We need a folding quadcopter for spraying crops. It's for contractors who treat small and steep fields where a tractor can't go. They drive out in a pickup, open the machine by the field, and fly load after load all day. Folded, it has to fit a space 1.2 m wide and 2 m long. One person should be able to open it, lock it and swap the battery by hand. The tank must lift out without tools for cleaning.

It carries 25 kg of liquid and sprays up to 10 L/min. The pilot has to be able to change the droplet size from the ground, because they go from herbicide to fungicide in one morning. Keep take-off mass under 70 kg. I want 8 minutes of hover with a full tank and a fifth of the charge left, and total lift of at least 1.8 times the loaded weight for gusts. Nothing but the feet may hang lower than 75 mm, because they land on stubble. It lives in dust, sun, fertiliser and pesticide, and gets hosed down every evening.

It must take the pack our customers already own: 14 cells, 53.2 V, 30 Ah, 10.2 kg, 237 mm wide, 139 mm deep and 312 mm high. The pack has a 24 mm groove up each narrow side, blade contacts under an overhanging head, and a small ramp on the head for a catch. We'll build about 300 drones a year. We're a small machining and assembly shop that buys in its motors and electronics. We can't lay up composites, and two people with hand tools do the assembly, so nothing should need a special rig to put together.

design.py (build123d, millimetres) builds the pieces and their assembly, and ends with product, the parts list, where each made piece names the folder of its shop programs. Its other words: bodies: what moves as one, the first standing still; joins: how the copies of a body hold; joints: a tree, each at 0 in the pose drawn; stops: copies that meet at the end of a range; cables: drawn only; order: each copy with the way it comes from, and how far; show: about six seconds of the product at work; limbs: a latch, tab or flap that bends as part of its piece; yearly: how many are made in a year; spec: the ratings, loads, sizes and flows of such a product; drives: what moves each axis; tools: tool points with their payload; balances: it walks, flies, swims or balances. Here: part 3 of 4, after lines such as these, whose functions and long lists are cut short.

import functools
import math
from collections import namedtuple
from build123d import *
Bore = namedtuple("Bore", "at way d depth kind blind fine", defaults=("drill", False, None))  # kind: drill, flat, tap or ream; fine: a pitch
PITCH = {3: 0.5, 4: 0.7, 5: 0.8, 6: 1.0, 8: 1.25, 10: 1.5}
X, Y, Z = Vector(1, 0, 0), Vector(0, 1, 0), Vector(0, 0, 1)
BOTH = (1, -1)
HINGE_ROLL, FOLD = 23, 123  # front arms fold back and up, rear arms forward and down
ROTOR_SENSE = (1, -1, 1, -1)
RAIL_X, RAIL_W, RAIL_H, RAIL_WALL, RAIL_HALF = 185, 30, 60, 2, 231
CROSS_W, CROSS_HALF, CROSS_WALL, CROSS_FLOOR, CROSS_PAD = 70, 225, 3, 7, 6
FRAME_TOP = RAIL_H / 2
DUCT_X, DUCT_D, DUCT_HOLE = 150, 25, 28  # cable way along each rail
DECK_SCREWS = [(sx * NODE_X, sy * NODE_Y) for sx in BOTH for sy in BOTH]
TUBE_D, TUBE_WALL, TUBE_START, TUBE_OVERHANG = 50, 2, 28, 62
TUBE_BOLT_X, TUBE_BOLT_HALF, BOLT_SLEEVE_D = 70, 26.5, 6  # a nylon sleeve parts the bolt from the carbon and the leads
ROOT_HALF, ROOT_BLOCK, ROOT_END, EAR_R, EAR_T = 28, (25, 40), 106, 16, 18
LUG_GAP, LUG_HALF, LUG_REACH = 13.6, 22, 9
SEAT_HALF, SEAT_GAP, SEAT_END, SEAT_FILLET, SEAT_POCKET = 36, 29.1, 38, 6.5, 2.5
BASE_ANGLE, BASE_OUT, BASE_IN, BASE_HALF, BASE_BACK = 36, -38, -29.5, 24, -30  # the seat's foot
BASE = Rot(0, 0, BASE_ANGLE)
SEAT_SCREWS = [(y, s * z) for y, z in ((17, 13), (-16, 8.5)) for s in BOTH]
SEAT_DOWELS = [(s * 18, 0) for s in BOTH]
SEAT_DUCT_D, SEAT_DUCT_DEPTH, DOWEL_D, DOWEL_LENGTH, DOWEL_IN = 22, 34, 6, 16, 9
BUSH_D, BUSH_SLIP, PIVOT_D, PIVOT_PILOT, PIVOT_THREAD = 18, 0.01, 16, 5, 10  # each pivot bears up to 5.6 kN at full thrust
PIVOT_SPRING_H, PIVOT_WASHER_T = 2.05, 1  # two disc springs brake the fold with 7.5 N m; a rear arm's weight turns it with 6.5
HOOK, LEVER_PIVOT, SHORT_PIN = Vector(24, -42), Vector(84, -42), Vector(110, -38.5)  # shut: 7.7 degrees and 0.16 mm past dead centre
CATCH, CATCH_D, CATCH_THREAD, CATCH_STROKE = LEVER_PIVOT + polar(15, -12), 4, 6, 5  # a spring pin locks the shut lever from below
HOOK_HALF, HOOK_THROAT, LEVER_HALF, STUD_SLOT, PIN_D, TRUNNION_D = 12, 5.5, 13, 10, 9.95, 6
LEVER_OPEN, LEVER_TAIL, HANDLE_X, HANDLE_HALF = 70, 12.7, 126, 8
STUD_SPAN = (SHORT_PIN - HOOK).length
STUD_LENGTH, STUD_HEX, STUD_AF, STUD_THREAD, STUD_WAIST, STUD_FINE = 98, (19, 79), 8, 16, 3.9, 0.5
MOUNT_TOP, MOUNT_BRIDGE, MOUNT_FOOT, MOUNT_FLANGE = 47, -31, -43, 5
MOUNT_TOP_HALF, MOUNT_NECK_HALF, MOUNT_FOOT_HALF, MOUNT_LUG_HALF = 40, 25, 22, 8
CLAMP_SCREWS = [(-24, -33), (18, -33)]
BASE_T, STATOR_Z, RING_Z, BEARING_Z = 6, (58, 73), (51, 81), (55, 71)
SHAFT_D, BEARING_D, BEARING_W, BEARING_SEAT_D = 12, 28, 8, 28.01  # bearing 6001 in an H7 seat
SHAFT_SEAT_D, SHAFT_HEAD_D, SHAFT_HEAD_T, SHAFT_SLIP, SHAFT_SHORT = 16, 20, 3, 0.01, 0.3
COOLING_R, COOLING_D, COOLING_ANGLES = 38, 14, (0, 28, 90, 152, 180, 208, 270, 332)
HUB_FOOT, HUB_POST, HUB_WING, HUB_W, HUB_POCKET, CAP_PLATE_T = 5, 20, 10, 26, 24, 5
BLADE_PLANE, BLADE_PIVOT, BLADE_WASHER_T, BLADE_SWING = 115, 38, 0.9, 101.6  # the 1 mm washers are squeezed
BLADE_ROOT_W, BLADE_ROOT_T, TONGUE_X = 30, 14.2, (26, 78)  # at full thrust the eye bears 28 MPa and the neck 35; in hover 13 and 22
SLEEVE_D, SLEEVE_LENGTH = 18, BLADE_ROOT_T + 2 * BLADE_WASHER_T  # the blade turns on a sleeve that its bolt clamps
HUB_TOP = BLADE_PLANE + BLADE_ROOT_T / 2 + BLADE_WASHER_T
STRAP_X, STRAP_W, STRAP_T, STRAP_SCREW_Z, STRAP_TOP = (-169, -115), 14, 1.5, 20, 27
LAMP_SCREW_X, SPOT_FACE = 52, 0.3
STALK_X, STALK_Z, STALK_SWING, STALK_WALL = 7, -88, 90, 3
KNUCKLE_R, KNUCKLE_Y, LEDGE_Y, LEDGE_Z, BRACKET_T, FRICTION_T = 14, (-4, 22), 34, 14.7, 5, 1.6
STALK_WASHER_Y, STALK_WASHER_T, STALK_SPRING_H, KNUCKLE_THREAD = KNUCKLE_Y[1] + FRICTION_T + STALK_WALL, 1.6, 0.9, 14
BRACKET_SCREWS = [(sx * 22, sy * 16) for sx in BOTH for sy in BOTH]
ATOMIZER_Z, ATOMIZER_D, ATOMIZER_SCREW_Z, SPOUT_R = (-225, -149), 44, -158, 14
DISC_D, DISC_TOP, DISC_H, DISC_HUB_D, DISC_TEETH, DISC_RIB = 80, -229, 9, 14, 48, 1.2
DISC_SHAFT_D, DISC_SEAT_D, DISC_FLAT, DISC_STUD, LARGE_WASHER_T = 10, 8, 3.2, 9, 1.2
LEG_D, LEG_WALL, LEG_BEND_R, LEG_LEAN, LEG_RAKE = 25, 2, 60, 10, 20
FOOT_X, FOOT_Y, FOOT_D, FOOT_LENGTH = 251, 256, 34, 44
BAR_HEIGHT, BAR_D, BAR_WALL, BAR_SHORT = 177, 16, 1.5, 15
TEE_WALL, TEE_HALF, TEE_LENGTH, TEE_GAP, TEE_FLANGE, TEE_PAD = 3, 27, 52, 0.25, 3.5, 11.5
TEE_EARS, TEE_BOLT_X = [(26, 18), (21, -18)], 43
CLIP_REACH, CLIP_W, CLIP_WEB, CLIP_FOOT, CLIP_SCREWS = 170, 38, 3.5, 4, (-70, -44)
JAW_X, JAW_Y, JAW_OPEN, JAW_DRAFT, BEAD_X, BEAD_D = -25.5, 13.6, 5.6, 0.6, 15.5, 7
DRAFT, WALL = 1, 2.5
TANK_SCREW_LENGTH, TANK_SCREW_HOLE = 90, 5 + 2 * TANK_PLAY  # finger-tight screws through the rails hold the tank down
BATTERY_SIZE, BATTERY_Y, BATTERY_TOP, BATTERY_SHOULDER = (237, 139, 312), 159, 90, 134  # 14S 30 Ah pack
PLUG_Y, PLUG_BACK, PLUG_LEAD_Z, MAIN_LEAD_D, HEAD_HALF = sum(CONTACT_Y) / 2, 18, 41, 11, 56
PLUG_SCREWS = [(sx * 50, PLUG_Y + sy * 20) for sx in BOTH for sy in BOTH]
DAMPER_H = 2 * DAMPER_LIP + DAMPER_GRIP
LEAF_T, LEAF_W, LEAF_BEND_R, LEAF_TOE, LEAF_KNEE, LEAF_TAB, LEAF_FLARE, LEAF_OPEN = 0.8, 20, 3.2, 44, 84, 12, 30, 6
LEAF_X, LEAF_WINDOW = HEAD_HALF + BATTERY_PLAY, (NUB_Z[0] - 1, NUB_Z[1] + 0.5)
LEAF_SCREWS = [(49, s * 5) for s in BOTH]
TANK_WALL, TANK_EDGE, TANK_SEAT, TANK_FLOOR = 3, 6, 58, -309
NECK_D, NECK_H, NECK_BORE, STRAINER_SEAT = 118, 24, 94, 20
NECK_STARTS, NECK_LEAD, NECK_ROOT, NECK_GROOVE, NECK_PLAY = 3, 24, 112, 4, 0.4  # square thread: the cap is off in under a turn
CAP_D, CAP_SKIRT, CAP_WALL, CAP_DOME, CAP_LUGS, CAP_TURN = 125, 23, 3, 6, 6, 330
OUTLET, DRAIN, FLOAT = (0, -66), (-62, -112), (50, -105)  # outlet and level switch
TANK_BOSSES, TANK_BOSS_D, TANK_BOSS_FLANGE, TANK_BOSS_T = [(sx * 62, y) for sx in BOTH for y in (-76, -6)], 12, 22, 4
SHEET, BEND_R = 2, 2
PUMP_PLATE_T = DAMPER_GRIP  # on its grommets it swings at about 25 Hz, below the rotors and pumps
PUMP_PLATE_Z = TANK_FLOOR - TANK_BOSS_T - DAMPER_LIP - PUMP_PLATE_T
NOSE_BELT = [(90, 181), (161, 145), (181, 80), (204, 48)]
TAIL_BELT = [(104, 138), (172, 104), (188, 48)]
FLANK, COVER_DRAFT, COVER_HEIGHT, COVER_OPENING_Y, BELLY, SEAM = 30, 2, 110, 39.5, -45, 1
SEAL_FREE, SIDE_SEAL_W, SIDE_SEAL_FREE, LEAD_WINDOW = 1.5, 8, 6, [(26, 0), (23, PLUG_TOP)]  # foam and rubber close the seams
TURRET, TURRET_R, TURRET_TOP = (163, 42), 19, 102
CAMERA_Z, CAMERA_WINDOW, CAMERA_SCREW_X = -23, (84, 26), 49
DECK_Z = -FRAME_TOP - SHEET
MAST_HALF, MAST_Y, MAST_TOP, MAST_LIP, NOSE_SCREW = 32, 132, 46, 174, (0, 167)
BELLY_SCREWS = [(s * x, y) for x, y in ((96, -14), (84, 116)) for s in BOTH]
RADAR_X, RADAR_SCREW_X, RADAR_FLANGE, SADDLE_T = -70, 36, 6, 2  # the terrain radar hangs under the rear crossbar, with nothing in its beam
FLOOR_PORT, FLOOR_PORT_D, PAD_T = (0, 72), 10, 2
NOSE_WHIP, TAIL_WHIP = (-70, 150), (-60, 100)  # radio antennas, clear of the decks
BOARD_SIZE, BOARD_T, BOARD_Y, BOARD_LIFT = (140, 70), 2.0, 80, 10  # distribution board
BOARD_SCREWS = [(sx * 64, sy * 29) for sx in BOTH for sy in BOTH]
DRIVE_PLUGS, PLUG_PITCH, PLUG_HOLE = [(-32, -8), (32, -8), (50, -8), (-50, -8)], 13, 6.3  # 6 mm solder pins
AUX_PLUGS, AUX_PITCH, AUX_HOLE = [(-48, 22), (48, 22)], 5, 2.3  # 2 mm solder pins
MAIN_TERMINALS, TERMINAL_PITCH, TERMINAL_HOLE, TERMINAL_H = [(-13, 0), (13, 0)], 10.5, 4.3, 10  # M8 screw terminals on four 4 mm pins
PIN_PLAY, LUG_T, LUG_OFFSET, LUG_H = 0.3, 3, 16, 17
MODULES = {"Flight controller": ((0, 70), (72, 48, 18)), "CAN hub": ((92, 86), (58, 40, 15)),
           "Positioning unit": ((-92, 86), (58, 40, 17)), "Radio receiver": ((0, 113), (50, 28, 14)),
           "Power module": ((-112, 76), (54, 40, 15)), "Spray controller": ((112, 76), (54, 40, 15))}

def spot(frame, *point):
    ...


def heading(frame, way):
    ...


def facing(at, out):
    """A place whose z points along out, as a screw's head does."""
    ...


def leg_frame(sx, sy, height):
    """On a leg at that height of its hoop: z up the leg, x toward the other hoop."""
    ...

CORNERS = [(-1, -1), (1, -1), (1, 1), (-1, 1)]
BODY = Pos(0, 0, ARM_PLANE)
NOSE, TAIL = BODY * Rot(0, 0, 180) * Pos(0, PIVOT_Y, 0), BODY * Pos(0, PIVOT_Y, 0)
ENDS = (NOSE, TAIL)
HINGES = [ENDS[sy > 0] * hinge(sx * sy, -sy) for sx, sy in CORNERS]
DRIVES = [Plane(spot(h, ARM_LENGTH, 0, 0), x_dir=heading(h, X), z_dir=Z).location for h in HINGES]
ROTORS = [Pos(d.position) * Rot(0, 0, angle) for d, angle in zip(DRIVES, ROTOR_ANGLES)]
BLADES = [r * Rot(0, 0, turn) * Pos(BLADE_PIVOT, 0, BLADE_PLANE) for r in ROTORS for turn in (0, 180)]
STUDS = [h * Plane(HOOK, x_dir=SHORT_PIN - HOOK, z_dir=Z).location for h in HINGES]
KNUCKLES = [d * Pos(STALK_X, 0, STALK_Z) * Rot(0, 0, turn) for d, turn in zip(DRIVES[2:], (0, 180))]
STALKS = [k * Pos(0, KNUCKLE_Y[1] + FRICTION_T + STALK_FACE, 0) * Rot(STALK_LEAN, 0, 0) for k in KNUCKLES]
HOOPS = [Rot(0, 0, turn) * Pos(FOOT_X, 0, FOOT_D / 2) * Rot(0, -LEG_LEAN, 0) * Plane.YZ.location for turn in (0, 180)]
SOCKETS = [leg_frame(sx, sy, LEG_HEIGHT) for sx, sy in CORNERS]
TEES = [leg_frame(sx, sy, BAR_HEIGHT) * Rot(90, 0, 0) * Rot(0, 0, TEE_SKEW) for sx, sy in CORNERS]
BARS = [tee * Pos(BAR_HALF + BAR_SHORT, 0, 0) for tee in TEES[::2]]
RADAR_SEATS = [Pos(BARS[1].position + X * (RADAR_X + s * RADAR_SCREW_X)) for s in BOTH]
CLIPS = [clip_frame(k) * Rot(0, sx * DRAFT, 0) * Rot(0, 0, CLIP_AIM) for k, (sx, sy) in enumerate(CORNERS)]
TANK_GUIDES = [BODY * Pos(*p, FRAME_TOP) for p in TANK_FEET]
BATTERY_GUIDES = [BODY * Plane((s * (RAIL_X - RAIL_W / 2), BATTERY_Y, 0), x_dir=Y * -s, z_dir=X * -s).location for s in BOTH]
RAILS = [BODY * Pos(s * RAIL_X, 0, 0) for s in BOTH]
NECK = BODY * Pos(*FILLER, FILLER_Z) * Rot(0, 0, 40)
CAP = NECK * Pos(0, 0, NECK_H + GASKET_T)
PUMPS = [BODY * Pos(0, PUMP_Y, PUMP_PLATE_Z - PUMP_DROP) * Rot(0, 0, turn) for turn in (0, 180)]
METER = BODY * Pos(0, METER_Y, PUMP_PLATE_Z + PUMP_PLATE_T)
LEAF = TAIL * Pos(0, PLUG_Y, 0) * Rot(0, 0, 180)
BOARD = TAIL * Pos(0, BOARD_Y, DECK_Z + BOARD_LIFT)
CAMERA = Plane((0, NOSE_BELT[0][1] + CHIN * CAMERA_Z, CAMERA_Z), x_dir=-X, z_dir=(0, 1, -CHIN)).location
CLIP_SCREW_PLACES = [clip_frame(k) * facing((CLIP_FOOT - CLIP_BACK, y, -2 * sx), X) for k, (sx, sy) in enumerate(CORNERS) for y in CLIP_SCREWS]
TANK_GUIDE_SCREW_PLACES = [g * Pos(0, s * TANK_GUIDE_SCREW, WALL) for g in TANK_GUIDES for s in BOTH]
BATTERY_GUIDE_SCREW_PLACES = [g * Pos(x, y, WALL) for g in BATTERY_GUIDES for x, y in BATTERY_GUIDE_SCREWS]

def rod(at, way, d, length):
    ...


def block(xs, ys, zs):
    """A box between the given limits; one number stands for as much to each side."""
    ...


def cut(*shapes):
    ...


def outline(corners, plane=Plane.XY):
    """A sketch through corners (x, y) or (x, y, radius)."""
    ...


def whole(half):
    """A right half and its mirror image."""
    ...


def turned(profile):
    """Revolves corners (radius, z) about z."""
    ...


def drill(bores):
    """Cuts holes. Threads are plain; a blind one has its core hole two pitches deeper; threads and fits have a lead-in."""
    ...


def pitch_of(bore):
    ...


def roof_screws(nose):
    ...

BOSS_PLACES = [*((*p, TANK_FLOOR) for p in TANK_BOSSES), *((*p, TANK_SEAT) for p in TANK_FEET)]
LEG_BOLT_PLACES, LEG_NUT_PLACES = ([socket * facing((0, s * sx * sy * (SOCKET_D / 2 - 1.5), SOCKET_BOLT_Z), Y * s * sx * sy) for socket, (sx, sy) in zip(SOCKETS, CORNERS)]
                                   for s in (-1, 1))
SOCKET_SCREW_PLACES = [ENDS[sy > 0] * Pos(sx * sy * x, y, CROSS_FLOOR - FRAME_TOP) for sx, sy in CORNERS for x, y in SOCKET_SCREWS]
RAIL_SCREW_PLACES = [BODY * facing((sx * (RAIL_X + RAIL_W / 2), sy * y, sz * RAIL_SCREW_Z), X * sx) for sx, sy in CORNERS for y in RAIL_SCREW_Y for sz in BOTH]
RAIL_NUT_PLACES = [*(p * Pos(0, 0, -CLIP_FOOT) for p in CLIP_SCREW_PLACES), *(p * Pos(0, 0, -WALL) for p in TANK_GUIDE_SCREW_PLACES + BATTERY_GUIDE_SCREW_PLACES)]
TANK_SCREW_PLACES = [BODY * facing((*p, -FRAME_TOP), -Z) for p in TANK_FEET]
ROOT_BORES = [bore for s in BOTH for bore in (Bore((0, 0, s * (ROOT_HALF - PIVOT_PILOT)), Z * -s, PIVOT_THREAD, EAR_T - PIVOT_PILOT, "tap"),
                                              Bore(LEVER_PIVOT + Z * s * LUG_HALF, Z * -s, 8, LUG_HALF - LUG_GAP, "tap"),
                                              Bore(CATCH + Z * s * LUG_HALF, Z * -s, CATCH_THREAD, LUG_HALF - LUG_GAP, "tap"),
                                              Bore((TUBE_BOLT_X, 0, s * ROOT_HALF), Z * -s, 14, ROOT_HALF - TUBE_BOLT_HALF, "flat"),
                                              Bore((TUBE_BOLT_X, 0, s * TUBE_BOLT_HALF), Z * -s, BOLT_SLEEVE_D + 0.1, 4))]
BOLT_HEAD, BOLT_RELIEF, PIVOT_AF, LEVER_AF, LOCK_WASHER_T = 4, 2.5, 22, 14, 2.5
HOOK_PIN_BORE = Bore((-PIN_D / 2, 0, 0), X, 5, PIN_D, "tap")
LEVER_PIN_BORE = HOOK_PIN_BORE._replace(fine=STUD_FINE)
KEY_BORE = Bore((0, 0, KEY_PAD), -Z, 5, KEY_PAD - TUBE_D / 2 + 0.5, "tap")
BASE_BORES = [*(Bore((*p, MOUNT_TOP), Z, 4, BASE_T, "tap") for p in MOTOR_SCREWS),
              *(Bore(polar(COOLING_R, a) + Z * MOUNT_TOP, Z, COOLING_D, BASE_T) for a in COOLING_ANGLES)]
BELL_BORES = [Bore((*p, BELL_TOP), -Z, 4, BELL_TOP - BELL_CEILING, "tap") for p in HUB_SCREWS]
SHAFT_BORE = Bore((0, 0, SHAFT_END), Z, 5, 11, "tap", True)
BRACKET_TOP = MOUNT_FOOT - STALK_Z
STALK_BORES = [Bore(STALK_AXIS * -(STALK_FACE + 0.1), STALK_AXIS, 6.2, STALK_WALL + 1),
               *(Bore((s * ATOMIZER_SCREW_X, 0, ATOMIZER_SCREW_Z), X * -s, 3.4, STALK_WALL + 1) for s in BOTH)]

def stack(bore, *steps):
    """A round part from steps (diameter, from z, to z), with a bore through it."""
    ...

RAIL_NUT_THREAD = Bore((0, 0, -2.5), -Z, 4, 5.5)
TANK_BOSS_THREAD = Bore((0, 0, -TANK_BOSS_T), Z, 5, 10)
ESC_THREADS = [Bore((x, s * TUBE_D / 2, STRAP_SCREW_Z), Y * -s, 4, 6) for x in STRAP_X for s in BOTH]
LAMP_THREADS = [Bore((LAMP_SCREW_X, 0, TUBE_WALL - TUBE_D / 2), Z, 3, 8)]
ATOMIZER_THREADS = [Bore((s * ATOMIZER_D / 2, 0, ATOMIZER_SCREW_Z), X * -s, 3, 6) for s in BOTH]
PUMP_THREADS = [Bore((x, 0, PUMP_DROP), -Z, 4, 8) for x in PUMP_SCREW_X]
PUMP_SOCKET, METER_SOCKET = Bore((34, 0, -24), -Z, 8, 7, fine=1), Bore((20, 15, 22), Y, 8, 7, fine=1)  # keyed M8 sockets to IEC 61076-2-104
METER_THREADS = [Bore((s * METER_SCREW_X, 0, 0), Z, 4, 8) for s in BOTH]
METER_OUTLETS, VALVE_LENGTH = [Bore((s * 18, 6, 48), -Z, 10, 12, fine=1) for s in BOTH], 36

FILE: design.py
def make_damping_pad():
    with BuildPart() as pad:
        with BuildSketch():
            RectangleRounded(48, 26, 3)
        extrude(amount=PAD_T)
    return pad.part


def solder_pins(hole, pitch, columns):
    with BuildSketch() as pins, GridLocations(pitch, pitch, columns, 2):
        Circle((hole - PIN_PLAY) / 2)
    extrude(pins.sketch, -BOARD_T - 1)


def plug(length, width, height, hole, pitch):
    """A mated pair of keyed power plugs, standing on the board."""
    with BuildPart() as pair:
        extrude(outline(whole([(width / 2, length / 2), (width / 2, width / 3 - length / 2), (width / 6, -length / 2)])), height)
        solder_pins(hole, pitch, 1)
    return pair.part


TERMINAL_THREADS = [Bore((0, 0, TERMINAL_H), -Z, 8, TERMINAL_H)]


def make_main_terminal():
    with BuildPart() as terminal:
        add(block(8, 8, (0, TERMINAL_H)))
        solder_pins(TERMINAL_HOLE, TERMINAL_PITCH, 2)
        drill(TERMINAL_THREADS)
    return terminal.part


def make_cable_lug():
    """Angled, and crimped on a battery lead."""
    with BuildPart() as lug:
        with BuildSketch(), Locations((0, -LUG_OFFSET / 2)):
            SlotCenterToCenter(LUG_OFFSET, 16, rotation=90)
        extrude(amount=LUG_T)
        add(rod((0, -LUG_OFFSET, 0), Z, MAIN_LEAD_D + 1.5, LUG_H))
        cut(rod((0, 0, 0), Z, 8.4, LUG_T))
    return lug.part


ANTENNA_THREADS = [Bore((0, 0, 0), Z, 3, 8)]


def make_antenna():
    with BuildPart() as antenna:
        turned([(0, 0), (4, 0), (4, 72), (14, 72), (13, 124, 4), (0, 124)])
        drill(ANTENNA_THREADS)
    return antenna.part


WHIP_FOOT_D, WHIP_LEAD_Z = 12, 22.5


def make_radio_antenna():
    with BuildPart() as antenna:
        turned([(0, 0), (WHIP_FOOT_D / 2, 0), (WHIP_FOOT_D / 2, 27), (4, 30), (3.5, 84, 2), (0, 84)])
        drill(ANTENNA_THREADS)
    return antenna.part


def make_saddle_washer():
    """z = 0 is the axis of the crossbar that it sits on."""
    with BuildPart() as saddle:
        add(stack(3.2, (12, 0, BAR_D / 2 + SADDLE_T)))
        cut(rod((-BAR_D, 0, 0), X, BAR_D, 2 * BAR_D))
    return saddle.part


TIE_HEIGHTS, TIE_REACH = (350, 250), LEG_D / 2 + 1.7


def make_cable_tie():
    """Round a leg and the radar's lead."""
    with BuildPart() as tie:
        with BuildSketch():
            for grown, mode in ((1, Mode.ADD), (0, Mode.SUBTRACT)):
                Circle(LEG_D / 2 + grown, mode=mode)
                with Locations((TIE_REACH / 2, 0)):
                    SlotCenterToCenter(TIE_REACH, 3.4 + 2 * grown, mode=mode)
        extrude(amount=2.4, both=True)
    return tie.part


CAMERA_THREADS = [Bore((s * CAMERA_SCREW_X, 0, 0), Z, 3, 4.5) for s in BOTH]
CAMERA_EYES, BEZEL_T = [(-35, 16), (0, 11), (35, 16)], 6


def make_camera():
    """Bezel with a camera between two lamps; z = 0 lies on the chin."""
    with BuildPart() as camera:
        extrude(outline(whole([(42, 21, 4), (58, 2, 4), (55, -21, 4)])), BEZEL_T)
        chamfer(camera.edges().group_by(Axis.Z)[-1], 1)
        with BuildSketch():
            RectangleRounded(CAMERA_WINDOW[0] - 0.6, CAMERA_WINDOW[1] - 0.6, 4)
        extrude(amount=-22)
        cut(*(rod((x, 0, BEZEL_T), -Z, d, 3) for x, d in CAMERA_EYES))
        drill(CAMERA_THREADS)
    return camera.part


RADAR_THREADS = [Bore((s * RADAR_SCREW_X, 0, 0), Z, 3, RADAR_FLANGE) for s in BOTH]


def radar(flanged):
    with BuildPart() as case:
        with BuildSketch():
            RectangleRounded(60, 56 if flanged else 36, 5)
        extrude(amount=15, taper=5)
        if flanged:
            with BuildSketch():
                RectangleRounded(84, 56, 8)
            extrude(amount=RADAR_FLANGE)
            drill(RADAR_THREADS)
    return case.part


def make_cable_clip():
    """Adhesive ring clip on the rail's inner face."""
    reach = RAIL_X - RAIL_W / 2 - DUCT_X
    with BuildPart() as clip:
        add([block(12, 10, (0, 2)), block(3, 4, (0, reach)), rod((0, -4, reach - 1.5), Y, DUCT_D + 4, 8)])
        cut(rod((0, -4, reach - 1.5), Y, DUCT_D + 1, 8))
    return clip.part


# ---------------------------------------------------------------- where the copies stand

def each(frames, *places):
    return [frame * place for frame in frames for place in places]


def into(bores, gap):
    """Places for screws that go into these holes through so thick a piece."""
    return [facing(Vector(b.at) - Vector(b.way) * gap, -Vector(b.way)) for b in bores]


def flanking(at, z):
    """Two places on one axis that face away from each other."""
    return [facing(Vector(at) + Z * s * z, Z * s) for s in BOTH]


FLIP = Rot(180, 0, 0)
ORIGIN = Vector(0, 0, 0)
MODULE_PLACES = {name: ENDS[k > 3] * Pos(*at, DECK_Z + SHEET + PAD_T) for k, (name, (at, size)) in enumerate(MODULES.items())}
TERRAIN_RADAR = Pos(BARS[1].position + Vector(RADAR_X, 0, -BAR_D / 2 - SADDLE_T)) * FLIP
WHIPS = [NOSE * Pos(*NOSE_WHIP, BELLY + WALL), TAIL * Pos(*TAIL_WHIP, BELLY) * FLIP]
DAMPERS = [*(TAIL * Pos(*p, FRAME_TOP) for p in PLUG_SCREWS), *(BODY * Pos(*p, TANK_FLOOR - TANK_BOSS_T) * FLIP for p in TANK_BOSSES)]
TERMINALS = [BOARD * Pos(*p, BOARD_T) for p in MAIN_TERMINALS]
LEAD_PLUGS = [Plane(spot(frame, socket.at), x_dir=out, z_dir=socket.way).location
              for frame, socket, out in (*((pump, PUMP_SOCKET, Y) for pump in PUMPS), (METER, METER_SOCKET, Z))]
CATCHES = [min(each([h], *flanking(CATCH, LUG_HALF)), key=lambda place: place.position.Z) for h in HINGES]
TEE_BOLTS = [*((*p, TEE_FLANGE) for p in TEE_EARS), (TEE_BOLT_X, 0, TEE_PAD)]
PLACES = {
    "Front crossmember": [NOSE], "Rear crossmember": [TAIL], "Side rail A": RAILS[:1], "Side rail B": RAILS[1:], "Rail screw": RAIL_SCREW_PLACES,
    "Rail nut": RAIL_NUT_PLACES, "Duct grommet": each(ENDS, *(facing((sx * DUCT_X, sy * (CROSS_W / 2 - CROSS_WALL), 0), Y * -sy) for sx, sy in CORNERS)),
    "Seat grommet": each(HINGES, BASE * facing((BASE_IN, 0, 0), X)), "Tube grommet": DRIVES[2:],
    "Arm clip A": CLIPS[1:3], "Arm clip B": CLIPS[::3], "Clip screw": CLIP_SCREW_PLACES,
    "Tank guide": TANK_GUIDES, "Battery guide": BATTERY_GUIDES, "Guide screw": TANK_GUIDE_SCREW_PLACES + BATTERY_GUIDE_SCREW_PLACES,
    "Cable clip": [BODY * Pos(s * (RAIL_X - RAIL_W / 2), y, 0) * Rot(0, -90 * s, 0) for s in BOTH for y in (-160, -30)],
    "Hinge seat": HINGES, "Seat screw": each(HINGES, *(BASE * facing((BASE_IN, *p), X) for p in SEAT_SCREWS)),
    "Seat dowel": each(HINGES, *(BASE * facing((BASE_OUT - DOWEL_IN, *p), X) for p in SEAT_DOWELS)),
    "Pivot bush": each(HINGES, *flanking(ORIGIN, SEAT_GAP)), "Pivot bolt": each(HINGES, *flanking(ORIGIN, ROOT_HALF - PIVOT_PILOT)),
    "Pivot spring": each(HINGES, *flanking(ORIGIN, SEAT_HALF)), "Pivot washer": each(HINGES, *flanking(ORIGIN, SEAT_HALF + PIVOT_SPRING_H)),
    "Catch body": CATCHES, "Catch pin": CATCHES, "Bolt sleeve": each(HINGES, Pos(TUBE_BOLT_X, 0, 0)),
    "Arm root": HINGES, "Tube bolt": each(HINGES, Pos(TUBE_BOLT_X, 0, TUBE_BOLT_HALF)), "Tube nut": each(HINGES, Pos(TUBE_BOLT_X, 0, -TUBE_BOLT_HALF) * FLIP),
    "Latch lever": HINGES, "Lever bolt": each(HINGES, *flanking(LEVER_PIVOT, LUG_HALF)), "Lock washer": each(HINGES, *flanking(LEVER_PIVOT, LUG_HALF)),
    "Lever washer": each(HINGES, *flanking(LEVER_PIVOT, LEVER_HALF + 0.05)),
    "Latch stud": each(STUDS, Plane(((STUD_SPAN - STUD_LENGTH) / 2, 0, 0), x_dir=Y, z_dir=X).location),
    "Hook pin": each(STUDS, Rot(0, 0, 180)), "Lever pin": each(STUDS, Pos(STUD_SPAN, 0, 0)), "Stud nut": each(STUDS, Plane((PIN_D / 2, 0, 0), x_dir=Y, z_dir=X).location),
    "Arm tube": DRIVES, "Motor mount": DRIVES, "Clamp screw": each(DRIVES, *(facing((x, MOUNT_LUG_HALF, z), Y) for x, z in CLAMP_SCREWS)),
    "Key screw": each(DRIVES, *into([KEY_BORE], 0)), "Port grommet": DRIVES,
    "Motor base": DRIVES, "Motor screw": each(DRIVES, *into(BASE_BORES[:4], MOUNT_FLANGE)), "Stator": DRIVES,
    "Lead grommet": each(DRIVES, Pos(-COOLING_R, 0, MOUNT_TOP + BASE_T)),
    "Bearing outer ring": each(DRIVES, *(Pos(0, 0, z) for z in BEARING_Z)), "Bearing inner ring": each(DRIVES, *(Pos(0, 0, z) for z in BEARING_Z)),
    "Motor bell": ROTORS, "Magnet ring": ROTORS, "Motor shaft": ROTORS, "Bearing spacer": each(ROTORS, Pos(0, 0, BEARING_Z[0] + BEARING_W)),
    "Shaft washer": each(ROTORS, Pos(0, 0, BEARING_Z[0]) * FLIP), "Shaft screw": each(ROTORS, *into([SHAFT_BORE], LARGE_WASHER_T + SHAFT_SHORT)),
    "Blade hub": ROTORS, "Hub screw": each(ROTORS, *into(BELL_BORES, HUB_FOOT)), "Cap plate": each(ROTORS, Pos(0, 0, HUB_TOP)),
    "Blade CCW": BLADES[0:2] + BLADES[4:6], "Blade CW": BLADES[2:4] + BLADES[6:8], "Blade sleeve": each(BLADES, Pos(0, 0, -SLEEVE_LENGTH / 2)),
    "Blade washer": each(BLADES, *flanking(ORIGIN, BLADE_ROOT_T / 2)), "Blade bolt": each(BLADES, Pos(0, 0, HUB_TOP + CAP_PLATE_T - BLADE_PLANE)),
    "Speed controller": DRIVES, "Controller strap": each(DRIVES, *(Pos(x, 0, 0) for x in STRAP_X)), "Strap screw": each(DRIVES, *into(ESC_THREADS, STRAP_T)),
    "Lamp body": DRIVES, "Lamp lens": DRIVES, "Lamp screw": each(DRIVES, *into(LAMP_THREADS, TUBE_WALL - SPOT_FACE)),

    "Stalk bracket": KNUCKLES, "Bracket screw": each(KNUCKLES, *(Pos(*p, BRACKET_TOP - BRACKET_T) * FLIP for p in BRACKET_SCREWS)),
    "Stalk": STALKS, "Friction washer": each(KNUCKLES, facing((0, KNUCKLE_Y[1], 0), Y)),
    "Stalk washer": each(KNUCKLES, facing((0, STALK_WASHER_Y, 0), Y)), "Stalk spring": each(KNUCKLES, facing((0, STALK_WASHER_Y + STALK_WASHER_T, 0), Y)),
    "Stalk screw": each(KNUCKLES, facing((0, STALK_WASHER_Y + STALK_WASHER_T + STALK_SPRING_H, 0), Y)),
    "Stalk nut": each(KNUCKLES, facing((0, KNUCKLE_Y[1] - KNUCKLE_THREAD, 0), -Y)),
    "Atomizer motor": STALKS, "Atomizer shaft": STALKS, "Atomizer screw": each(STALKS, *into(STALK_BORES[1:], 0)),
    "Spray disc": each(STALKS, Pos(0, 0, DISC_TOP)), "Disc washer": each(STALKS, Pos(0, 0, DISC_TOP - DISC_H) * FLIP),
    "Disc nut": each(STALKS, Pos(0, 0, DISC_TOP - DISC_H - LARGE_WASHER_T) * FLIP),
    "Leg hoop": HOOPS, "Foot sleeve": each(HOOPS, *(facing((s * FOOT_Y, 0, 0), X) for s in BOTH)),
    "Leg socket A": SOCKETS[::2], "Leg socket B": SOCKETS[1::2], "Socket screw": SOCKET_SCREW_PLACES, "Leg bolt": LEG_BOLT_PLACES, "Leg nut": LEG_NUT_PLACES,
    "Crossbar": BARS, "Tee half A": TEES, "Tee half B": TEES,
    "Tee screw": each(TEES, *(Pos(p) for p in TEE_BOLTS[:2])), "Bar screw": each(TEES, Pos(TEE_BOLTS[2])),
    "Tee nut": each(TEES, *(Pos(x, y, -z) * FLIP for x, y, z in TEE_BOLTS)),
    "Avionics deck": [NOSE], "Power deck": [TAIL], "Deck screw": each(ENDS, *(Pos(*p, DECK_Z) * FLIP for p in DECK_SCREWS)),
    "Press nut": [NOSE * Pos(*NOSE_SCREW, MAST_TOP - SHEET) * FLIP, *each(ENDS, *(Pos(*p, DECK_Z + SHEET) for p in BELLY_SCREWS))],
    "Damping pad": each(MODULE_PLACES.values(), Pos(0, 0, -PAD_T)), **{name: [place] for name, place in MODULE_PLACES.items()},
    "Antenna": [NOSE * Pos(s * TURRET[0], TURRET[1], DECK_Z + SHEET) for s in BOTH],
    "Antenna screw": [NOSE * Pos(s * TURRET[0], TURRET[1], DECK_Z) * FLIP for s in BOTH],
    "Obstacle radar": [NOSE * Pos(0, MAST_Y + SHEET, 19) * Rot(-90, 0, 0)],
    "Terrain radar": [TERRAIN_RADAR], "Radar screw": each([TERRAIN_RADAR], *into(RADAR_THREADS, BAR_D + 2 * SADDLE_T)),
    "Saddle washer": each(RADAR_SEATS, Pos(), FLIP), "Cable tie": [leg_frame(*CORNERS[3], height) for height in TIE_HEIGHTS],
    "Radio antenna": WHIPS, "Radio antenna screw": each(WHIPS, *into(ANTENNA_THREADS, WALL)), "Floor grommet": [TAIL * Pos(*FLOOR_PORT, BELLY + WALL)],
    "Camera": [NOSE * CAMERA], "Lamp glass": [NOSE * CAMERA * Pos(x, 0, BEZEL_T - 3) for x, d in CAMERA_EYES[::2]],
    "Camera screw": each([NOSE * CAMERA], *into(CAMERA_THREADS, WALL)),
    "Distribution board": [BOARD], "Standoff": each([BOARD], *(Pos(*p, -BOARD_LIFT) for p in BOARD_SCREWS)),
    "Board screw": each([BOARD], *(Pos(*p, BOARD_T) for p in BOARD_SCREWS)),
    "Drive plug": each([BOARD], *(Pos(*p, BOARD_T) for p in DRIVE_PLUGS)), "Supply plug": each([BOARD], *(Pos(*p, BOARD_T) for p in AUX_PLUGS)),
    "Main terminal": TERMINALS, "Cable lug": each(TERMINALS, Pos(0, 0, TERMINAL_H)), "Lug screw": each(TERMINALS, *into(TERMINAL_THREADS, LUG_T)),
    "Battery socket": [TAIL], "Damper": DAMPERS, "Damper screw": each(DAMPERS, Pos(0, 0, DAMPER_H)), "Lead seal": [TAIL],
    "Battery": [BODY * Pos(0, BATTERY_Y, 0)], "Battery catch": [LEAF], "Battery catch screw": each([LEAF], *(Pos(*p, FRAME_TOP + LEAF_T) for p in LEAF_SCREWS)),
    "Nose seal": [NOSE], "Tail seal": [TAIL],
    "Side seal": [end * Pos(s * (belt[-1][0] - (SIDE_SEAL_W + WALL) / 2), CROSS_W / 2, 0) for end, belt in zip(ENDS, (NOSE_BELT, TAIL_BELT)) for s in BOTH],
    "Nose cover": [NOSE], "Chin cover": [NOSE], "Rear housing": [TAIL], "Tail cover": [TAIL],
    "Cover screw": [*(end * Pos(x, y, z + WALL) for end in ENDS for x, y, z in roof_screws(end is NOSE)),
                    *each(ENDS, *(Pos(*p, DECK_Z - WALL) * FLIP for p in BELLY_SCREWS))],
    "Tank": [BODY], "Filler neck": [NECK], "Strainer": [NECK * Pos(0, 0, STRAINER_SEAT)],
    "Filler cap": [CAP], "Cap gasket": [CAP * FLIP], "Cap vent": [CAP * Pos(0, 0, CAP_DOME) * FLIP],
    "Outlet filter": [BODY * Pos(*OUTLET, TANK_FLOOR)], "Drain plug": [BODY * Pos(*DRAIN, TANK_FLOOR)], "Level switch": [BODY * Pos(*FLOAT, TANK_FLOOR)],
    "Tank boss": [BODY * Pos(at) for at in BOSS_PLACES], "Tank screw": TANK_SCREW_PLACES, "Pump plate": [BODY * Pos(0, 0, PUMP_PLATE_Z)], "Lead plug": LEAD_PLUGS,
    "Pump": PUMPS, "Pump rotor": PUMPS, "Flow meter": [METER], "Check valve": each([METER], *into(METER_OUTLETS, 0)),
    "Pump screw": each([METER], *into(METER_THREADS, PUMP_PLATE_T)) + each(PUMPS, *into(PUMP_THREADS, PUMP_PLATE_T)),
}


def copies(*names):
    return [f"{name}-{n + 1}" for name in names for n in range(len(PLACES[name]))]


def share(k, *names, of=4):
    """The copies of these pieces that belong to corner (or side) k."""
    return [copy for name in names for n, copy in enumerate(copies(name)) if n * of // len(PLACES[name]) == k]


def place_of(copy):
    name, _, number = copy.rpartition("-")
    return PLACES[name][int(number) - 1]


# ---------------------------------------------------------------- bill of pieces

BLACK, GREY, ANODISED = "#1f2023 plastic", "#6f7c96 plastic", "#222326 anodised aluminium"
MADE = {
    ("aluminium 6061-T6", ANODISED): ["Front crossmember", "Rear crossmember", "Hinge seat", "Arm root", "Latch lever", "Motor base", "Motor bell", "Blade hub",
                                      "Cap plate", "Stalk bracket", "Leg socket A", "Leg socket B", "Leg hoop"],
    ("aluminium 6063-T6", ANODISED): ["Side rail A", "Side rail B", "Crossbar", "Motor mount"],
    ("aluminium 5052-H32", ANODISED): ["Avionics deck", "Power deck", "Pump plate", "Controller strap"],
    ("alloy steel 42CrMo4", "black zinc steel"): ["Pivot bolt", "Lever bolt", "Latch stud", "Hook pin", "Lever pin"],  # bought quenched and tempered, 30 HRC
    ("stainless steel 303", "stainless steel"): ["Motor shaft"],
    ("stainless spring steel 301", "stainless steel"): ["Battery catch"],
    ("PA6-GF30", BLACK): ["Tank guide", "Tee half A", "Tee half B", "Stalk", "Arm clip A", "Arm clip B"],
    ("PA6-GF30", "#3a3c45 plastic"): ["Blade CCW", "Blade CW"],
    ("PA6-GF30", GREY): ["Battery guide"],
    ("ASA", GREY): ["Nose cover", "Chin cover", "Rear housing", "Tail cover"],
    ("HDPE", "#e6ebf5 plastic"): ["Tank", "Filler neck"],
    ("PP", BLACK): ["Filler cap"],
    ("acetal (POM)", BLACK): ["Spray disc"],
    ("rubber EPDM", "black rubber"): ["Foot sleeve"],
    ("FR4", "green plastic"): ["Distribution board"],
}
# Screws that have no nut carry a locking patch. Seat screws and blade bolts are class 10.9; bolts through tubes are only snug, in lock nuts.
SCREWS = {"Rail screw": "ISO7380 M5x10", "Clip screw": "ISO7380 M4x12", "Guide screw": "ISO7380 M4x10", "Seat screw": "ISO4762 M6x20",
          "Tube bolt": "ISO7380 M5x60", "Clamp screw": "ISO4762 M4x16", "Motor screw": "ISO4762 M4x10", "Shaft screw": "ISO7380 M5x10",
          "Hub screw": "ISO4762 M4x12", "Blade bolt": "ISO7380 M8x30", "Strap screw": "ISO7380 M4x6", "Lamp screw": "ISO7380 M3x8",
          "Bracket screw": "ISO7380 M4x10", "Stalk screw": "ISO7380 M6x25", "Atomizer screw": "ISO7380 M3x8", "Key screw": "ISO4762 M5x10",
          "Socket screw": "ISO4762 M6x20", "Leg bolt": "ISO7380 M5x40", "Tee screw": "ISO4762 M3x12", "Bar screw": "ISO4762 M3x30",
          "Deck screw": "ISO7380 M4x10", "Antenna screw": "ISO7380 M3x8", "Radar screw": "ISO7380 M3x25", "Camera screw": "ISO7380 M3x6",
          "Board screw": "ISO7380 M3x8", "Damper screw": "ISO7380 M5x16", "Cover screw": "ISO7380 M3x8", "Lug screw": "ISO7380 M8x12",
          "Pump screw": "ISO7380 M4x10", "Battery catch screw": "ISO7380 M3x8", "Radio antenna screw": "ISO7380 M3x8"}
ON_CARBON = ("Tube bolt", "Key screw", "Lamp screw")  # A4, set in sealant


def tapped(bores, male=False):
    return [{"male": male, "d": b.d, "pitch": pitch_of(b), "from": Vector(b.at), "to": Vector(b.at) + Vector(b.way) * b.depth} for b in bores]


def unit(name, grams, finish=BLACK, threads=(), **more):
    return {"bought": name, "grams": grams, "finish": finish, **({"threads": tapped(threads)} if threads else {}), **more}


def thread(d, start, end, male=True, pitch=None):
    return {"male": male, "d": d, "pitch": pitch or PITCH[d], "from": [0, 0, start], "to": [0, 0, end]}


MOTOR = "frameless brushless outrunner motor 11115 with coated windings, iron and magnets, 95 rpm/V, 53 V 2600 W"
ATOMIZER = "sealed brushless atomizer motor with driver and feed spout, 53 V 270 W"  # 5 L/min on the disc takes 0.17 N m at 12,000 rpm
PUMP = "diaphragm pump with brushless motor and driver, 5 L/min, 53 V 60 W"
LAMP = "LED navigation lamp for 50 mm tube, 5 V 1 W"
PLUNGER = "spring index plunger M6 with 4 mm pin, 3 to 12 N"
CAMERA_UNIT = "FPV camera with two LED lamps, 12 V 6 W"
PIECES = {
    **{name: {"folder": name.lower().replace(" ", "_"), "material": material, "finish": finish} for (material, finish), names in MADE.items() for name in names},
    **{name: {"bought": size, "finish": "stainless steel" if name in ON_CARBON else "black zinc steel"} for name, size in SCREWS.items()},
    "Seat dowel": {"bought": f"ISO2338 {DOWEL_D}x{DOWEL_LENGTH}"}, "Lever washer": {"bought": "DIN137 M6"},
    "Disc nut": {"bought": "ISO7040 M5", "finish": "stainless steel"}, "Stud nut": {"bought": "ISO4035 M5"}, "Stalk nut": {"bought": "ISO4035 M6"},
    "Tube nut": {"bought": "ISO7040 M5"}, "Leg nut": {"bought": "ISO7040 M5"}, "Tee nut": {"bought": "ISO10511 M3"}, "Press nut": {"bought": "CLINCH M3"},
    "Standoff": {"bought": "STANDOFF M3x10"}, "Friction washer": unit("nylon washer 6.4 x 24 x 1.6", 0.8, material="PA6"),
    "Stalk washer": unit("large washer ISO 7093 M6", 2.8, "stainless steel"), "Stalk spring": unit("disc spring 18 x 6.2 x 0.7", 1.2, "stainless steel"),
    # Stainless 6001-2RS, with a rubber seal on each side
    "Bearing outer ring": {"bought": "BEARING 6001", "finish": "stainless steel"}, "Bearing inner ring": {"bought": "BEARING 6001", "finish": "stainless steel"},
    **{name: unit("large washer ISO 7093 M5", 1.5, "stainless steel") for name in ("Shaft washer", "Disc washer")},
    "Pivot spring": unit("disc spring DIN 2093 A 31.5 x 16.3 x 1.75", 7.8, "stainless steel"),
    "Pivot washer": unit("bronze thrust washer 16.2 x 22 x 1", 1.5, "bronze", material="phosphor bronze"),
    "Catch body": unit(PLUNGER, 3.5, "stainless steel"), "Catch pin": unit(PLUNGER, 3.5, "stainless steel"),
    "Bolt sleeve": unit("nylon insulating sleeve 5.1 x 6 x 52", 0.5, material="PA6"),
    "Blade washer": unit("PTFE washer 18.2 x 26 x 1", 0.6, material="PTFE"),
    "Blade sleeve": unit("hard-anodised aluminium spacer 8.2 x 18 x 16", 8.7, ANODISED), "Bearing spacer": unit("ground spacer sleeve 12.1 x 16 x 8", 5.4, "stainless steel"),
    "Pivot bush": unit("flanged bronze bush 16 x 18 x 8, outside ground to g6", 5.5, "bronze", material="phosphor bronze"),
    "Lock washer": unit("wedge-locking washer pair 8.7 x 13.5 x 2.5", 1.5, "zinc steel"),
    "Arm tube": unit("carbon fibre tube 50 x 46 x 684, with an insulating outer glass ply ground to f9", 317, "#26272b plastic", material="carbon fibre"),
    "Stator": unit(MOTOR, 470, "copper"), "Magnet ring": unit(MOTOR, 260, "blackened steel"),
    "Speed controller": unit("potted field-oriented speed controller 14S 80 A, 150 A peak", 340, ANODISED, ESC_THREADS),
    "Lamp body": unit(LAMP, 22, threads=LAMP_THREADS), "Lamp lens": unit(LAMP, 10, "#a9adb2 plastic"),
    "Atomizer motor": unit(ATOMIZER, 205, threads=ATOMIZER_THREADS), "Atomizer shaft": unit(ATOMIZER, 25, "stainless steel"),
    "Pump": unit(PUMP, 300, threads=PUMP_THREADS), "Pump rotor": unit(PUMP, 80, "steel"),
    "Flow meter": unit("two-channel electromagnetic flow meter, 12 V 1 W", 110, threads=METER_THREADS + METER_OUTLETS),
    "Outlet filter": unit("spin-weld tank outlet with screw-off 50 mesh filter and two 8 mm ports", 36, material="HDPE"),
    "Drain plug": unit("spin-weld drain fitting with screw cap", 24, material="HDPE"),
    "Level switch": unit("spin-weld capacitive level switch", 14, material="HDPE"),
    "Tank boss": unit("spin-weld boss with a blind M5 brass insert", 5, "#e6ebf5 plastic", [TANK_BOSS_THREAD], material="HDPE"),
    "Check valve": unit("anti-drip check valve 0.3 bar, M10 x 1 to 8 mm push-in", 9),
    "Strainer": unit("filler strainer basket 97 x 72", 22, "white plastic", material="PP"),
    "Cap gasket": unit("closed-cell EPDM foam gasket 98 x 110 x 3", 1, "black foam", material="foam"),  # squeezed by a third
    "Cap vent": unit("snap-in umbrella valve 22 mm, opens at 3 mbar", 1, "black rubber", material="silicone"),
    "Battery": unit("smart lithium battery 14S 53.2 V 30 Ah with switch, 400 A slow fuse, protection, thermistor and CAN", 10200, "#7d828c plastic"),
    "Battery socket": unit("blade battery socket 300 A, 500 A peak, with CAN contacts", 170),
    "Main terminal": unit("M8 solder terminal 250 A, 500 A peak", 19, "tinned brass", TERMINAL_THREADS, material="brass C360"),
    "Cable lug": unit("angled tubular cable lug 35 mm2, M8", 18, "tinned copper", material="copper"),
    "Damper": unit("isolating grommet 40 Shore A with flanged steel sleeve, M5", 2, "black rubber", material="rubber EPDM"),
    "Lead plug": unit("angled four-pole M8 plug, 60 V 4 A, IP67", 6), "Tank screw": unit("flat knurled thumb screw M5 x 90 with locking patch", 22, "black zinc steel"),
    "Lead seal": unit("three-hole rubber cable grommet", 7, "black rubber", material="rubber EPDM"),
    "Floor grommet": unit("rubber cable grommet for a 10 mm hole", 0.3, "black rubber", material="rubber EPDM"),
    "Nose seal": unit("self-adhesive EPDM foam tape 2.5 x 1.5, 560 long", 0.4, "grey foam", material="foam"),
    "Tail seal": unit("self-adhesive EPDM foam tape 2.5 x 1.5, 490 long", 0.3, "grey foam", material="foam"),
    "Side seal": unit("self-adhesive EPDM foam tape 8 x 6, 60 long", 0.4, "black foam", material="foam"),
    "Saddle washer": unit("nylon saddle washer M3 for 16 mm tube", 0.3, material="PA6"), "Cable tie": unit("cable tie 4.8 mm", 0.5, material="PA6", flexible=True),
    "Drive plug": unit("keyed 6 mm power plug and board socket, 100 A, 150 A peak, IP67", 22, "yellow plastic"),
    "Supply plug": unit("keyed 2 mm power plug and board socket, 20 A, IP67", 3, "yellow plastic"),
    "Flight controller": unit("flight controller with gyroscopes, accelerometers and barometer, 5 V 5 W, IP67", 87),
    "CAN hub": unit("CAN hub with 12 V and 5 V outlets, IP67", 40), "Positioning unit": unit("RTK positioning receiver, 12 V 2 W, IP67", 55),
    "Radio receiver": unit("2.4 GHz radio and video link with two antenna sockets, 12 V 3 W, IP67", 25),
    "Radio antenna": unit("2.4 GHz dipole antenna", 9, threads=ANTENNA_THREADS),
    "Power module": unit("power module 53 V to 12 V 5 A with CAN, IP67", 45), "Spray controller": unit("spray controller 53 V 20 A with CAN, IP67", 50),
    "Damping pad": unit("double-sided foam pad 48 x 26 x 2", 1, "grey foam", material="foam"),
    "Antenna": unit("RTK helix antenna on a mast", 28, threads=ANTENNA_THREADS),
    "Camera": unit(CAMERA_UNIT, 85, threads=CAMERA_THREADS), "Lamp glass": unit(CAMERA_UNIT, 1, "chrome"),
    "Obstacle radar": unit("77 GHz obstacle radar, 12 V 2 W", 45), "Terrain radar": unit("24 GHz terrain radar, 12 V 2 W", 80, threads=RADAR_THREADS),
    "Lead grommet": unit("rubber cable grommet for a 14 mm hole", 0.5, "black rubber", material="rubber EPDM"),
    "Duct grommet": unit("open rubber grommet 25 x 28", 1.5, "black rubber", material="rubber EPDM"),
    "Seat grommet": unit("rubber sleeve grommet 19 x 22", 5, "black rubber", material="rubber EPDM"),
    "Tube grommet": unit("oval rubber grommet for a 32 x 16 slot", 0.5, "black rubber", material="rubber EPDM"),
    "Port grommet": unit("rubber edge grommet for a 20 mm hole", 0.3, "black rubber", material="rubber EPDM"),
    "Rail nut": unit("flush knurled rivet nut M4", 1, "stainless steel", [RAIL_NUT_THREAD]),
    "Cable clip": unit("adhesive nylon cable clip 26 mm", 2.5),
}
PIECES["Pivot bolt"]["threads"] = [thread(PIVOT_THREAD, -BOLT_RELIEF, PIVOT_PILOT - EAR_T)]
PIECES["Lever bolt"]["threads"] = [thread(8, 0, LUG_GAP - LUG_HALF)]
PIECES["Arm root"]["threads"] = tapped(b for b in ROOT_BORES if b.kind == "tap")
PIECES["Latch stud"]["threads"] = [thread(5, STUD_THREAD, 0), thread(5, STUD_LENGTH - STUD_THREAD, STUD_LENGTH, pitch=STUD_FINE)]
PIECES["Hook pin"]["threads"], PIECES["Lever pin"]["threads"] = tapped([HOOK_PIN_BORE]), tapped([LEVER_PIN_BORE])
PIECES["Catch body"]["threads"] = [thread(CATCH_THREAD, 0, -8)]
PIECES["Atomizer shaft"]["threads"] = [thread(5, DISC_TOP - DISC_H + 0.5, DISC_TOP - DISC_H - DISC_STUD)]
PIECES["Tank screw"]["threads"] = [thread(5, 22 - TANK_SCREW_LENGTH, -TANK_SCREW_LENGTH)]
PIECES["Pump"]["threads"] += tapped([PUMP_SOCKET], male=True)
PIECES["Flow meter"]["threads"] += tapped([METER_SOCKET], male=True)
PIECES["Lead plug"]["threads"] = [thread(PUMP_SOCKET.d, 1, PUMP_SOCKET.depth, False, PUMP_SOCKET.fine)]
PIECES["Battery catch"]["flexible"] = True
PIECES["Check valve"]["threads"] = [thread(10, 0, -10, pitch=1)]


# ---------------------------------------------------------------- what moves

BODIES, JOINS, JOINTS, STOPS, DRIVEN, LIMBS = {"frame": []}, [], [], [], [], []
STUD_FREE, STUD_SWING, BLADE_FOLD = 75, 125, 80


def pivot(name, on, moves, frame, **more):
    JOINTS.append({"name": name, "type": "hinge", "on": on, "moves": moves, "at": frame.position, "axis": heading(frame, Z), **more})


def join(kind, firsts, second):
    JOINS.extend([first, second, kind] for first in firsts)


for k, clip in enumerate(("Arm clip B-1", "Arm clip A-1", "Arm clip A-2", "Arm clip B-2")):
    n = k + 1
    arm, rotor, root, lever, seat, tube = f"arm {n}", f"rotor {n}", f"Arm root-{n}", f"Latch lever-{n}", f"Hinge seat-{n}", f"Arm tube-{n}"
    BODIES[arm] = share(k, "Arm root", "Lead grommet", "Pivot bolt", "Tube bolt", "Tube nut", "Lever bolt", "Lock washer", "Lever washer", "Arm tube",
                        "Motor mount", "Clamp screw", "Motor base", "Motor screw", "Stator", "Bearing outer ring", "Speed controller", "Controller strap",
                        "Strap screw", "Lamp body", "Lamp lens", "Lamp screw", "Pivot washer", "Catch body", "Bolt sleeve", "Key screw", "Port grommet")
    BODIES[f"catch {n}"], catch = share(k, "Catch pin"), share(k, "Catch pin", "Catch body")
    BODIES[f"lever {n}"], BODIES[f"stud {n}"] = [lever], share(k, "Latch stud", "Hook pin", "Lever pin", "Stud nut")
    BODIES[rotor] = share(k, "Motor bell", "Magnet ring", "Motor shaft", "Bearing inner ring", "Shaft washer", "Shaft screw", "Blade hub", "Hub screw", "Cap plate",
                          "Bearing spacer", "Blade sleeve", "Blade washer", "Blade bolt")
    outward = BLADE_FOLD * math.copysign(1, heading(ROTORS[k], Y).dot(heading(DRIVES[k], X)))
    ready = {f"catch {n}": CATCH_STROKE, f"latch {n}": -LEVER_OPEN, f"latch stud {n}": STUD_FREE, f"blade {n}a": outward, f"blade {n}b": -outward}
    for side, s in zip("ab", BOTH):  # both jaws spring open as the tube goes in
        ready[f"clip jaw {n}{side}"], (low, high) = JAW_OPEN, sorted((s * JAW_Y, s * 40))
        LIMBS.append({"name": f"clip jaw {n}{side}", "of": clip, "box": [[JAW_X - 2.5, low, -CLIP_W], [30, high, CLIP_W]], "at": spot(CLIPS[k], JAW_X, s * JAW_Y),
                     "axis": heading(CLIPS[k], Z * s), "range": [0, JAW_OPEN]})
    if k > 1:
        ready[f"stalk {n}"] = STALK_SWING * BOTH[k - 2]
    # Open, the latch holds the arm against its seat; folded, the arm clip holds it; between the two, the disc springs do.
    pivot(f"fold {n}", "frame", arm, HINGES[k], range=[0, FOLD], after=ready, holds_by=share(k, "Pivot washer", "Pivot spring")[::2])
    pivot(f"catch {n}", arm, f"catch {n}", CATCHES[k], type="slide", range=[0, CATCH_STROKE], holds_by=catch)
    pivot(f"latch {n}", arm, f"lever {n}", HINGES[k] * Pos(LEVER_PIVOT), range=[-LEVER_OPEN, 0],
          after={f"catch {n}": CATCH_STROKE, f"latch stud {n}": STUD_FREE}, holds_by=[share(k, "Lever washer")[0], lever])
    pivot(f"latch stud {n}", f"lever {n}", f"stud {n}", HINGES[k] * Pos(SHORT_PIN), range=[0, STUD_SWING], after={f"fold {n}": 35}, holds_by="hand")
    pivot(rotor, arm, rotor, ROTORS[k] * Pos(0, 0, BEARING_Z[1]))
    STOPS += [{"joint": f"fold {n}", "at": 0, "between": [root, seat]}, {"joint": f"fold {n}", "at": FOLD, "between": [tube, clip]},
              *({"joint": f"latch {n}", "at": end, "between": [lever, root]} for end in (0, -LEVER_OPEN)),
              *({"joint": f"catch {n}", "at": end, "between": catch} for end in (0, CATCH_STROKE))]
    # The propeller gives 156 N in loaded hover (2,540 rpm, 6.4 N m), 170 N at the rated torque, and 332 N at 3,700 rpm and 13.6 N m.
    DRIVEN.append({"joint": rotor, "by": [f"Stator-{n}", f"Magnet ring-{n}"], "rated": 7, "peak": 15, "speed": 3700 * 6})
    for side, blade, washer in zip("ab", share(k // 2, "Blade CCW" if ROTOR_SENSE[k] > 0 else "Blade CW", of=2), share(k, "Blade washer")[::2]):
        BODIES[f"blade {n}{side}"] = [blade]
        pivot(f"blade {n}{side}", rotor, f"blade {n}{side}", place_of(blade), range=[-BLADE_SWING, BLADE_SWING], holds_by=[washer, blade])
    join("glue", share(k, "Pivot bush"), seat)  # retaining compound, as for the motor's bearings and shaft
    join("press", share(k, "Seat dowel"), "Rear crossmember-1" if k > 1 else "Front crossmember-1")  # m6 in H7, with retaining compound
    join("glue", [tube], root)  # epoxy, backed by the cross bolt
    join("glue", share(k, "Pivot bolt"), root)  # threadlocker on thread and pilot
    join("clamp", [f"Motor mount-{n}"], tube)
    join("glue", [f"Port grommet-{n}"], tube)
    join("glue", [f"Speed controller-{n}", f"Lamp body-{n}"], tube)  # bedded in peelable sealant; straps and screws hold them
    join("glue", share(k, "Bearing outer ring"), f"Motor base-{n}")  # the compound must also hold when the seat widens with heat
    join("glue", [f"Motor bell-{n}"], f"Motor shaft-{n}")
    join("glue", [f"Stator-{n}", f"Lead grommet-{n}"], f"Motor base-{n}")  # all grommets are set in sealant
    join("glue", [f"Seat grommet-{n}"], seat)
    join("glue", [f"Lamp lens-{n}"], f"Lamp body-{n}")
    join("glue", [f"Magnet ring-{n}"], f"Motor bell-{n}")

for k in range(2):
    n, arm, stalk, disc, pump = k + 1, f"arm {k + 3}", f"stalk {k + 3}", f"spray disc {k + 3}", f"pump {k + 1}"
    BODIES[arm] += share(k, "Stalk bracket", "Bracket screw", "Friction washer", "Stalk washer", "Stalk spring", "Stalk screw", "Stalk nut", "Tube grommet", of=2)
    BODIES[stalk] = share(k, "Stalk", "Atomizer motor", "Atomizer screw", of=2)
    BODIES[disc], BODIES[pump] = share(k, "Atomizer shaft", "Spray disc", "Disc washer", "Disc nut", of=2), [f"Pump rotor-{n}"]
    pivot(stalk, arm, stalk, KNUCKLES[k] * facing((0, KNUCKLE_Y[1], 0), Y), range=[-STALK_SWING, STALK_SWING], holds_by=[f"Friction washer-{n}", f"Stalk-{n}"])
    pivot(disc, stalk, disc, STALKS[k] * Pos(0, 0, ATOMIZER_Z[0]))
    pivot(pump, "frame", pump, PUMPS[k] * facing((60, 0, 0), X))
    DRIVEN += [{"joint": disc, "by": [f"Atomizer motor-{n}", f"Atomizer shaft-{n}"], "rated": 0.18, "peak": 0.4, "speed": 12000 * 6},
               {"joint": pump, "by": [f"Pump-{n}", f"Pump rotor-{n}"], "rated": 0.16, "peak": 0.4, "speed": 3500 * 6}]
    join("glue", share(k, "Foot sleeve", of=2), f"Leg hoop-{n}")
    join("glue", share(k, "Cable clip", of=2), f"Side rail {'AB'[k]}-1")
    join("crimp", [nut for nut in copies("Rail nut") if place_of(nut).position.X * BOTH[k] > 0], f"Side rail {'AB'[k]}-1")
    join("glue", share(k, "Duct grommet", "Side seal", of=2), ("Front crossmember-1", "Rear crossmember-1")[k])
    join("glue", [f"Tube grommet-{n}"], f"Arm tube-{k + 3}")
    join("glue", copies("Front crossmember", "Rear crossmember"), f"Side rail {'AB'[k]}-1")  # gap-filling epoxy, backed by the screws

BODIES["cap"] = copies("Filler cap", "Cap gasket", "Cap vent")
pivot("filler cap", "frame", "cap", CAP, type="screw", pitch=NECK_LEAD, range=[0, CAP_TURN], comes_out=True)
join("snap", copies("Cap vent"), "Filler cap-1")
join("press", copies("Cap gasket"), "Filler cap-1")  # 1 mm over its seat
join("weld", copies("Filler neck", "Outlet filter", "Drain plug", "Level switch", "Tank boss"), "Tank-1")  # spin welds, made by the tank's moulder
join("rests", ["Strainer-1"], "Filler neck-1")
join("press", copies("Press nut")[:5], "Avionics deck-1")
join("press", copies("Press nut")[5:] + copies("Standoff"), "Power deck-1")
join("glue", copies("Damping pad")[:4] + ["Obstacle radar-1"], "Avionics deck-1")  # double-sided tape, here and under the modules
join("glue", copies("Damping pad")[4:], "Power deck-1")
join("solder", copies("Drive plug", "Supply plug", "Main terminal"), "Distribution board-1")  # only the socket of each mated pair
JOINS += [[case, pad, "glue"] for case, pad in zip(copies(*MODULES), copies("Damping pad"))]
join("glue", copies("Nose seal"), "Chin cover-1")
join("glue", copies("Tail seal", "Floor grommet"), "Tail cover-1")
join("glue", copies("Lead seal"), "Rear crossmember-1")
join("tie", copies("Cable tie"), "Leg hoop-2")
join("snap", copies("Damper")[:4], "Battery socket-1")
join("snap", copies("Damper")[4:], "Pump plate-1")

# The battery lifts out once its catch is pushed aside. The tank does so once its thumb screws, two hoses and three plugs are off.
BODIES["battery"] = copies("Battery")
LIMBS.append({"name": "battery catch", "of": "Battery catch-1", "box": [[HEAD_HALF, -LEAF_W, FRAME_TOP + 5], [LEAF_X + LEAF_TAB, LEAF_W, LEAF_KNEE + LEAF_TAB]],
             "at": spot(LEAF, LEAF_X, 0, FRAME_TOP + 5), "axis": heading(LEAF, Y), "range": [0, LEAF_OPEN]})
pivot("battery", "frame", "battery", place_of("Battery-1"), type="slide", range=[0, BATTERY_SIZE[2]], after={"battery catch": LEAF_OPEN},
      comes_out=True, holds_by="hand")
STOPS.append({"joint": "battery", "at": 0, "between": ["Battery-1", "Battery guide-1"]})


# ---------------------------------------------------------------- order of assembly

def put(names, way=Z, travel=60, frame=None):
    """Steps that bring copies in along a way in their own frame, or in the given one."""
    steps = {}
    for name in names:
        out = tuple(round(v, 5) + 0.0 for v in heading(frame or place_of(name), way))
        steps.setdefault((out, name.rpartition("-")[0]), []).append(name)
    return [{"put": group, "from": out, "travel": travel} for (out, _), group in steps.items()]


def group(name, steps, frame, way, travel):
    return [{"group": name, "steps": steps}, {"put": [f"@{name}"], "from": heading(frame, way), "travel": travel}]


def motor_steps(k):
    at = functools.partial(share, k)
    lower, upper = [{"put": list(rings), "from": Z * s, "travel": 30} for rings, s in zip(zip(at("Bearing outer ring"), at("Bearing inner ring")), (-1, 1))]
    bell = [*put(at("Motor bell", "Motor shaft")), *put(at("Magnet ring"), -Z)]
    return [*put(at("Motor base")), lower, *put(at("Bearing spacer")), upper, *put(at("Lead grommet", "Stator")),
            *group(f"bell {k + 1}", bell, BODY, Z, 60), *put(at("Shaft washer", "Shaft screw"))]


def arm_steps(k):
    at = functools.partial(share, k)
    return [*put(at("Arm root")), *put(at("Arm tube"), X, 100), *put(at("Bolt sleeve", "Tube bolt", "Tube nut"), Z, 75), *put(at("Motor mount"), X, 140),
            *put(at("Key screw", "Clamp screw", "Port grommet", "Speed controller")), *put(at("Controller strap"), -Z, 70), *put(at("Strap screw")),
            {"put": at("Lamp body", "Lamp lens"), "from": heading(DRIVES[k], X), "travel": 40}, *put(at("Lamp screw")),
            *group(f"motor {k + 1}", motor_steps(k), BODY, Z, 30), *put(at("Motor screw"), Z, 20)]


def seat_steps(k):
    bushes = [{"put": [bush], "path": [heading(place_of(bush), Z * -12), heading(HINGES[k], X * 60)]} for bush in share(k, "Pivot bush")]
    return group(f"seat {k + 1}", [{"put": share(k, "Hinge seat")}, *bushes], HINGES[k] * BASE, X, 30)


def hinge_steps(k):
    at, frame = functools.partial(share, k), HINGES[k]
    latch = [*put(at("Latch lever", "Lever pin")), *put(at("Latch stud", "Stud nut"), -Z, 60), *put(at("Hook pin"), X, 20)]
    return [*group(f"arm {k + 1}", arm_steps(k), frame, X, 80), *put(at("Pivot spring", "Pivot washer", "Pivot bolt"), Z, 32),
            {"group": f"latch {k + 1}", "steps": latch}, {"put": [f"@latch {k + 1}"], "path": [heading(frame, X * -9), heading(frame, Y * -40)]},
            *put(at("Lever washer"), -Y, 20, frame), *put(at("Lock washer", "Lever bolt"), Z, 24),
            {"put": at("Catch body", "Catch pin"), "from": heading(CATCHES[k], Z), "travel": 24}]


def stalk_steps(k):
    at = functools.partial(share, k, of=2)
    stalk = [*put(at("Stalk")), {"put": at("Atomizer motor", "Atomizer shaft"), "from": heading(STALKS[k], -Z), "travel": 40},
             *put(at("Atomizer screw")), *put(at("Spray disc"), -Z), *put(at("Disc washer", "Disc nut"))]
    return [*put(at("Tube grommet", "Stalk bracket"), -Z), *put(at("Bracket screw", "Friction washer")), *group(f"stalk {k + 3}", stalk, KNUCKLES[k], Y, 40),
            *put(at("Stalk washer", "Stalk spring", "Stalk screw", "Stalk nut"))]


def gear_steps():
    """The two hoops with their sleeves and sockets, joined by the crossbars."""
    steps = []
    for k, corners in enumerate(((1, 2), (0, 3))):
        sockets = [f"Leg socket {'AB'[c % 2]}-{c // 2 + 1}" for c in corners]
        hoop = [{"put": [f"Leg hoop-{k + 1}"]}, {"put": share(k, "Foot sleeve", of=2), "along": f"Leg hoop-{k + 1}"}, *put(sockets),
                *put([f"Leg {part}-{c + 1}" for part in ("bolt", "nut") for c in corners])]
        steps += [*group(f"hoop {k + 1}", hoop, BODY, -Z, 60), *put([s for c in corners for s in share(c, "Socket screw")], Z, 80)]
    for k in range(2):
        at = functools.partial(share, k, of=2)
        near, far = [f"Tee half A-{2 * k + 1}", f"Tee half B-{2 * k + 2}"], [f"Tee half B-{2 * k + 1}", f"Tee half A-{2 * k + 2}"]
        steps += [*put(far, -Z, 40, TEES[2 * k]), *put(at("Crossbar") + near, Z, 40, TEES[2 * k]), *put(at("Tee screw", "Bar screw", "Tee nut"), Z, 40)]
    return steps


def deck_steps(k):
    nuts, pads, cases = ((copies("Press nut")[:5], copies("Damping pad")[:4], copies(*MODULES)[:4]),
                         (copies("Press nut")[5:], copies("Damping pad")[4:], copies(*MODULES)[4:]))[k]
    # The decks come from their supplier with press nuts and standoffs in place
    steps = [*put([("Avionics deck-1", "Power deck-1")[k], *nuts], Z, 25), *put(copies("Standoff") * k, -Z), *put([*pads, *cases], Z, 25)]
    if k:
        board = put(copies("Distribution board", "Drive plug", "Supply plug", "Main terminal"))
        steps += [*group("board", board, BODY, Z, 40), *put(copies("Board screw"))]
    else:
        steps += put(copies("Antenna", "Antenna screw", "Obstacle radar"))
    return [{"group": f"deck {k + 1}", "steps": steps}, {"put": [f"@deck {k + 1}"], "path": [Z * -4, heading(ENDS[k], Y * 150)]}, *put(share(k, "Deck screw", of=2))]


def each_of(count, steps):
    return [step for k in range(count) for step in steps(k)]


CHIN_STEPS = [{"put": ["Chin cover-1"]}, {"put": copies("Camera", "Lamp glass"), "from": heading(NOSE * CAMERA, Z), "travel": 40}, *put(copies("Camera screw"), Z, 20),
              *put(["Radio antenna-1", "Radio antenna screw-1", "Nose seal-1"])]
TAIL_STEPS = put(["Tail cover-1", "Floor grommet-1", "Radio antenna-2", "Radio antenna screw-2", "Tail seal-1"])
PUMP_STEPS = [*put(copies("Pump plate") + copies("Damper")[4:] + copies("Flow meter", "Check valve") + copies("Pump screw")[:2]),
              *({"put": share(k, "Pump", "Pump rotor", of=2), "from": -Z, "travel": 70} for k in range(2)), *put(copies("Pump screw")[2:])]
# The tank comes from its moulder with neck, fittings and bosses welded in; our own work on it begins with the pumps
TANK_STEPS = [*put(copies("Tank", "Filler neck")), *put(copies("Outlet filter", "Drain plug", "Level switch", "Tank boss"), -Z),
              *group("pumps", PUMP_STEPS, BODY, -Z, 90), *put(copies("Damper screw")[4:]), *put(copies("Strainer"), Z, 90),
              {"group": "cap", "steps": put(copies("Filler cap", "Cap gasket", "Cap vent"))},
              {"put": ["@cap"], "from": Z, "travel": 30, "lead": NECK_LEAD, "at": CAP.position}]
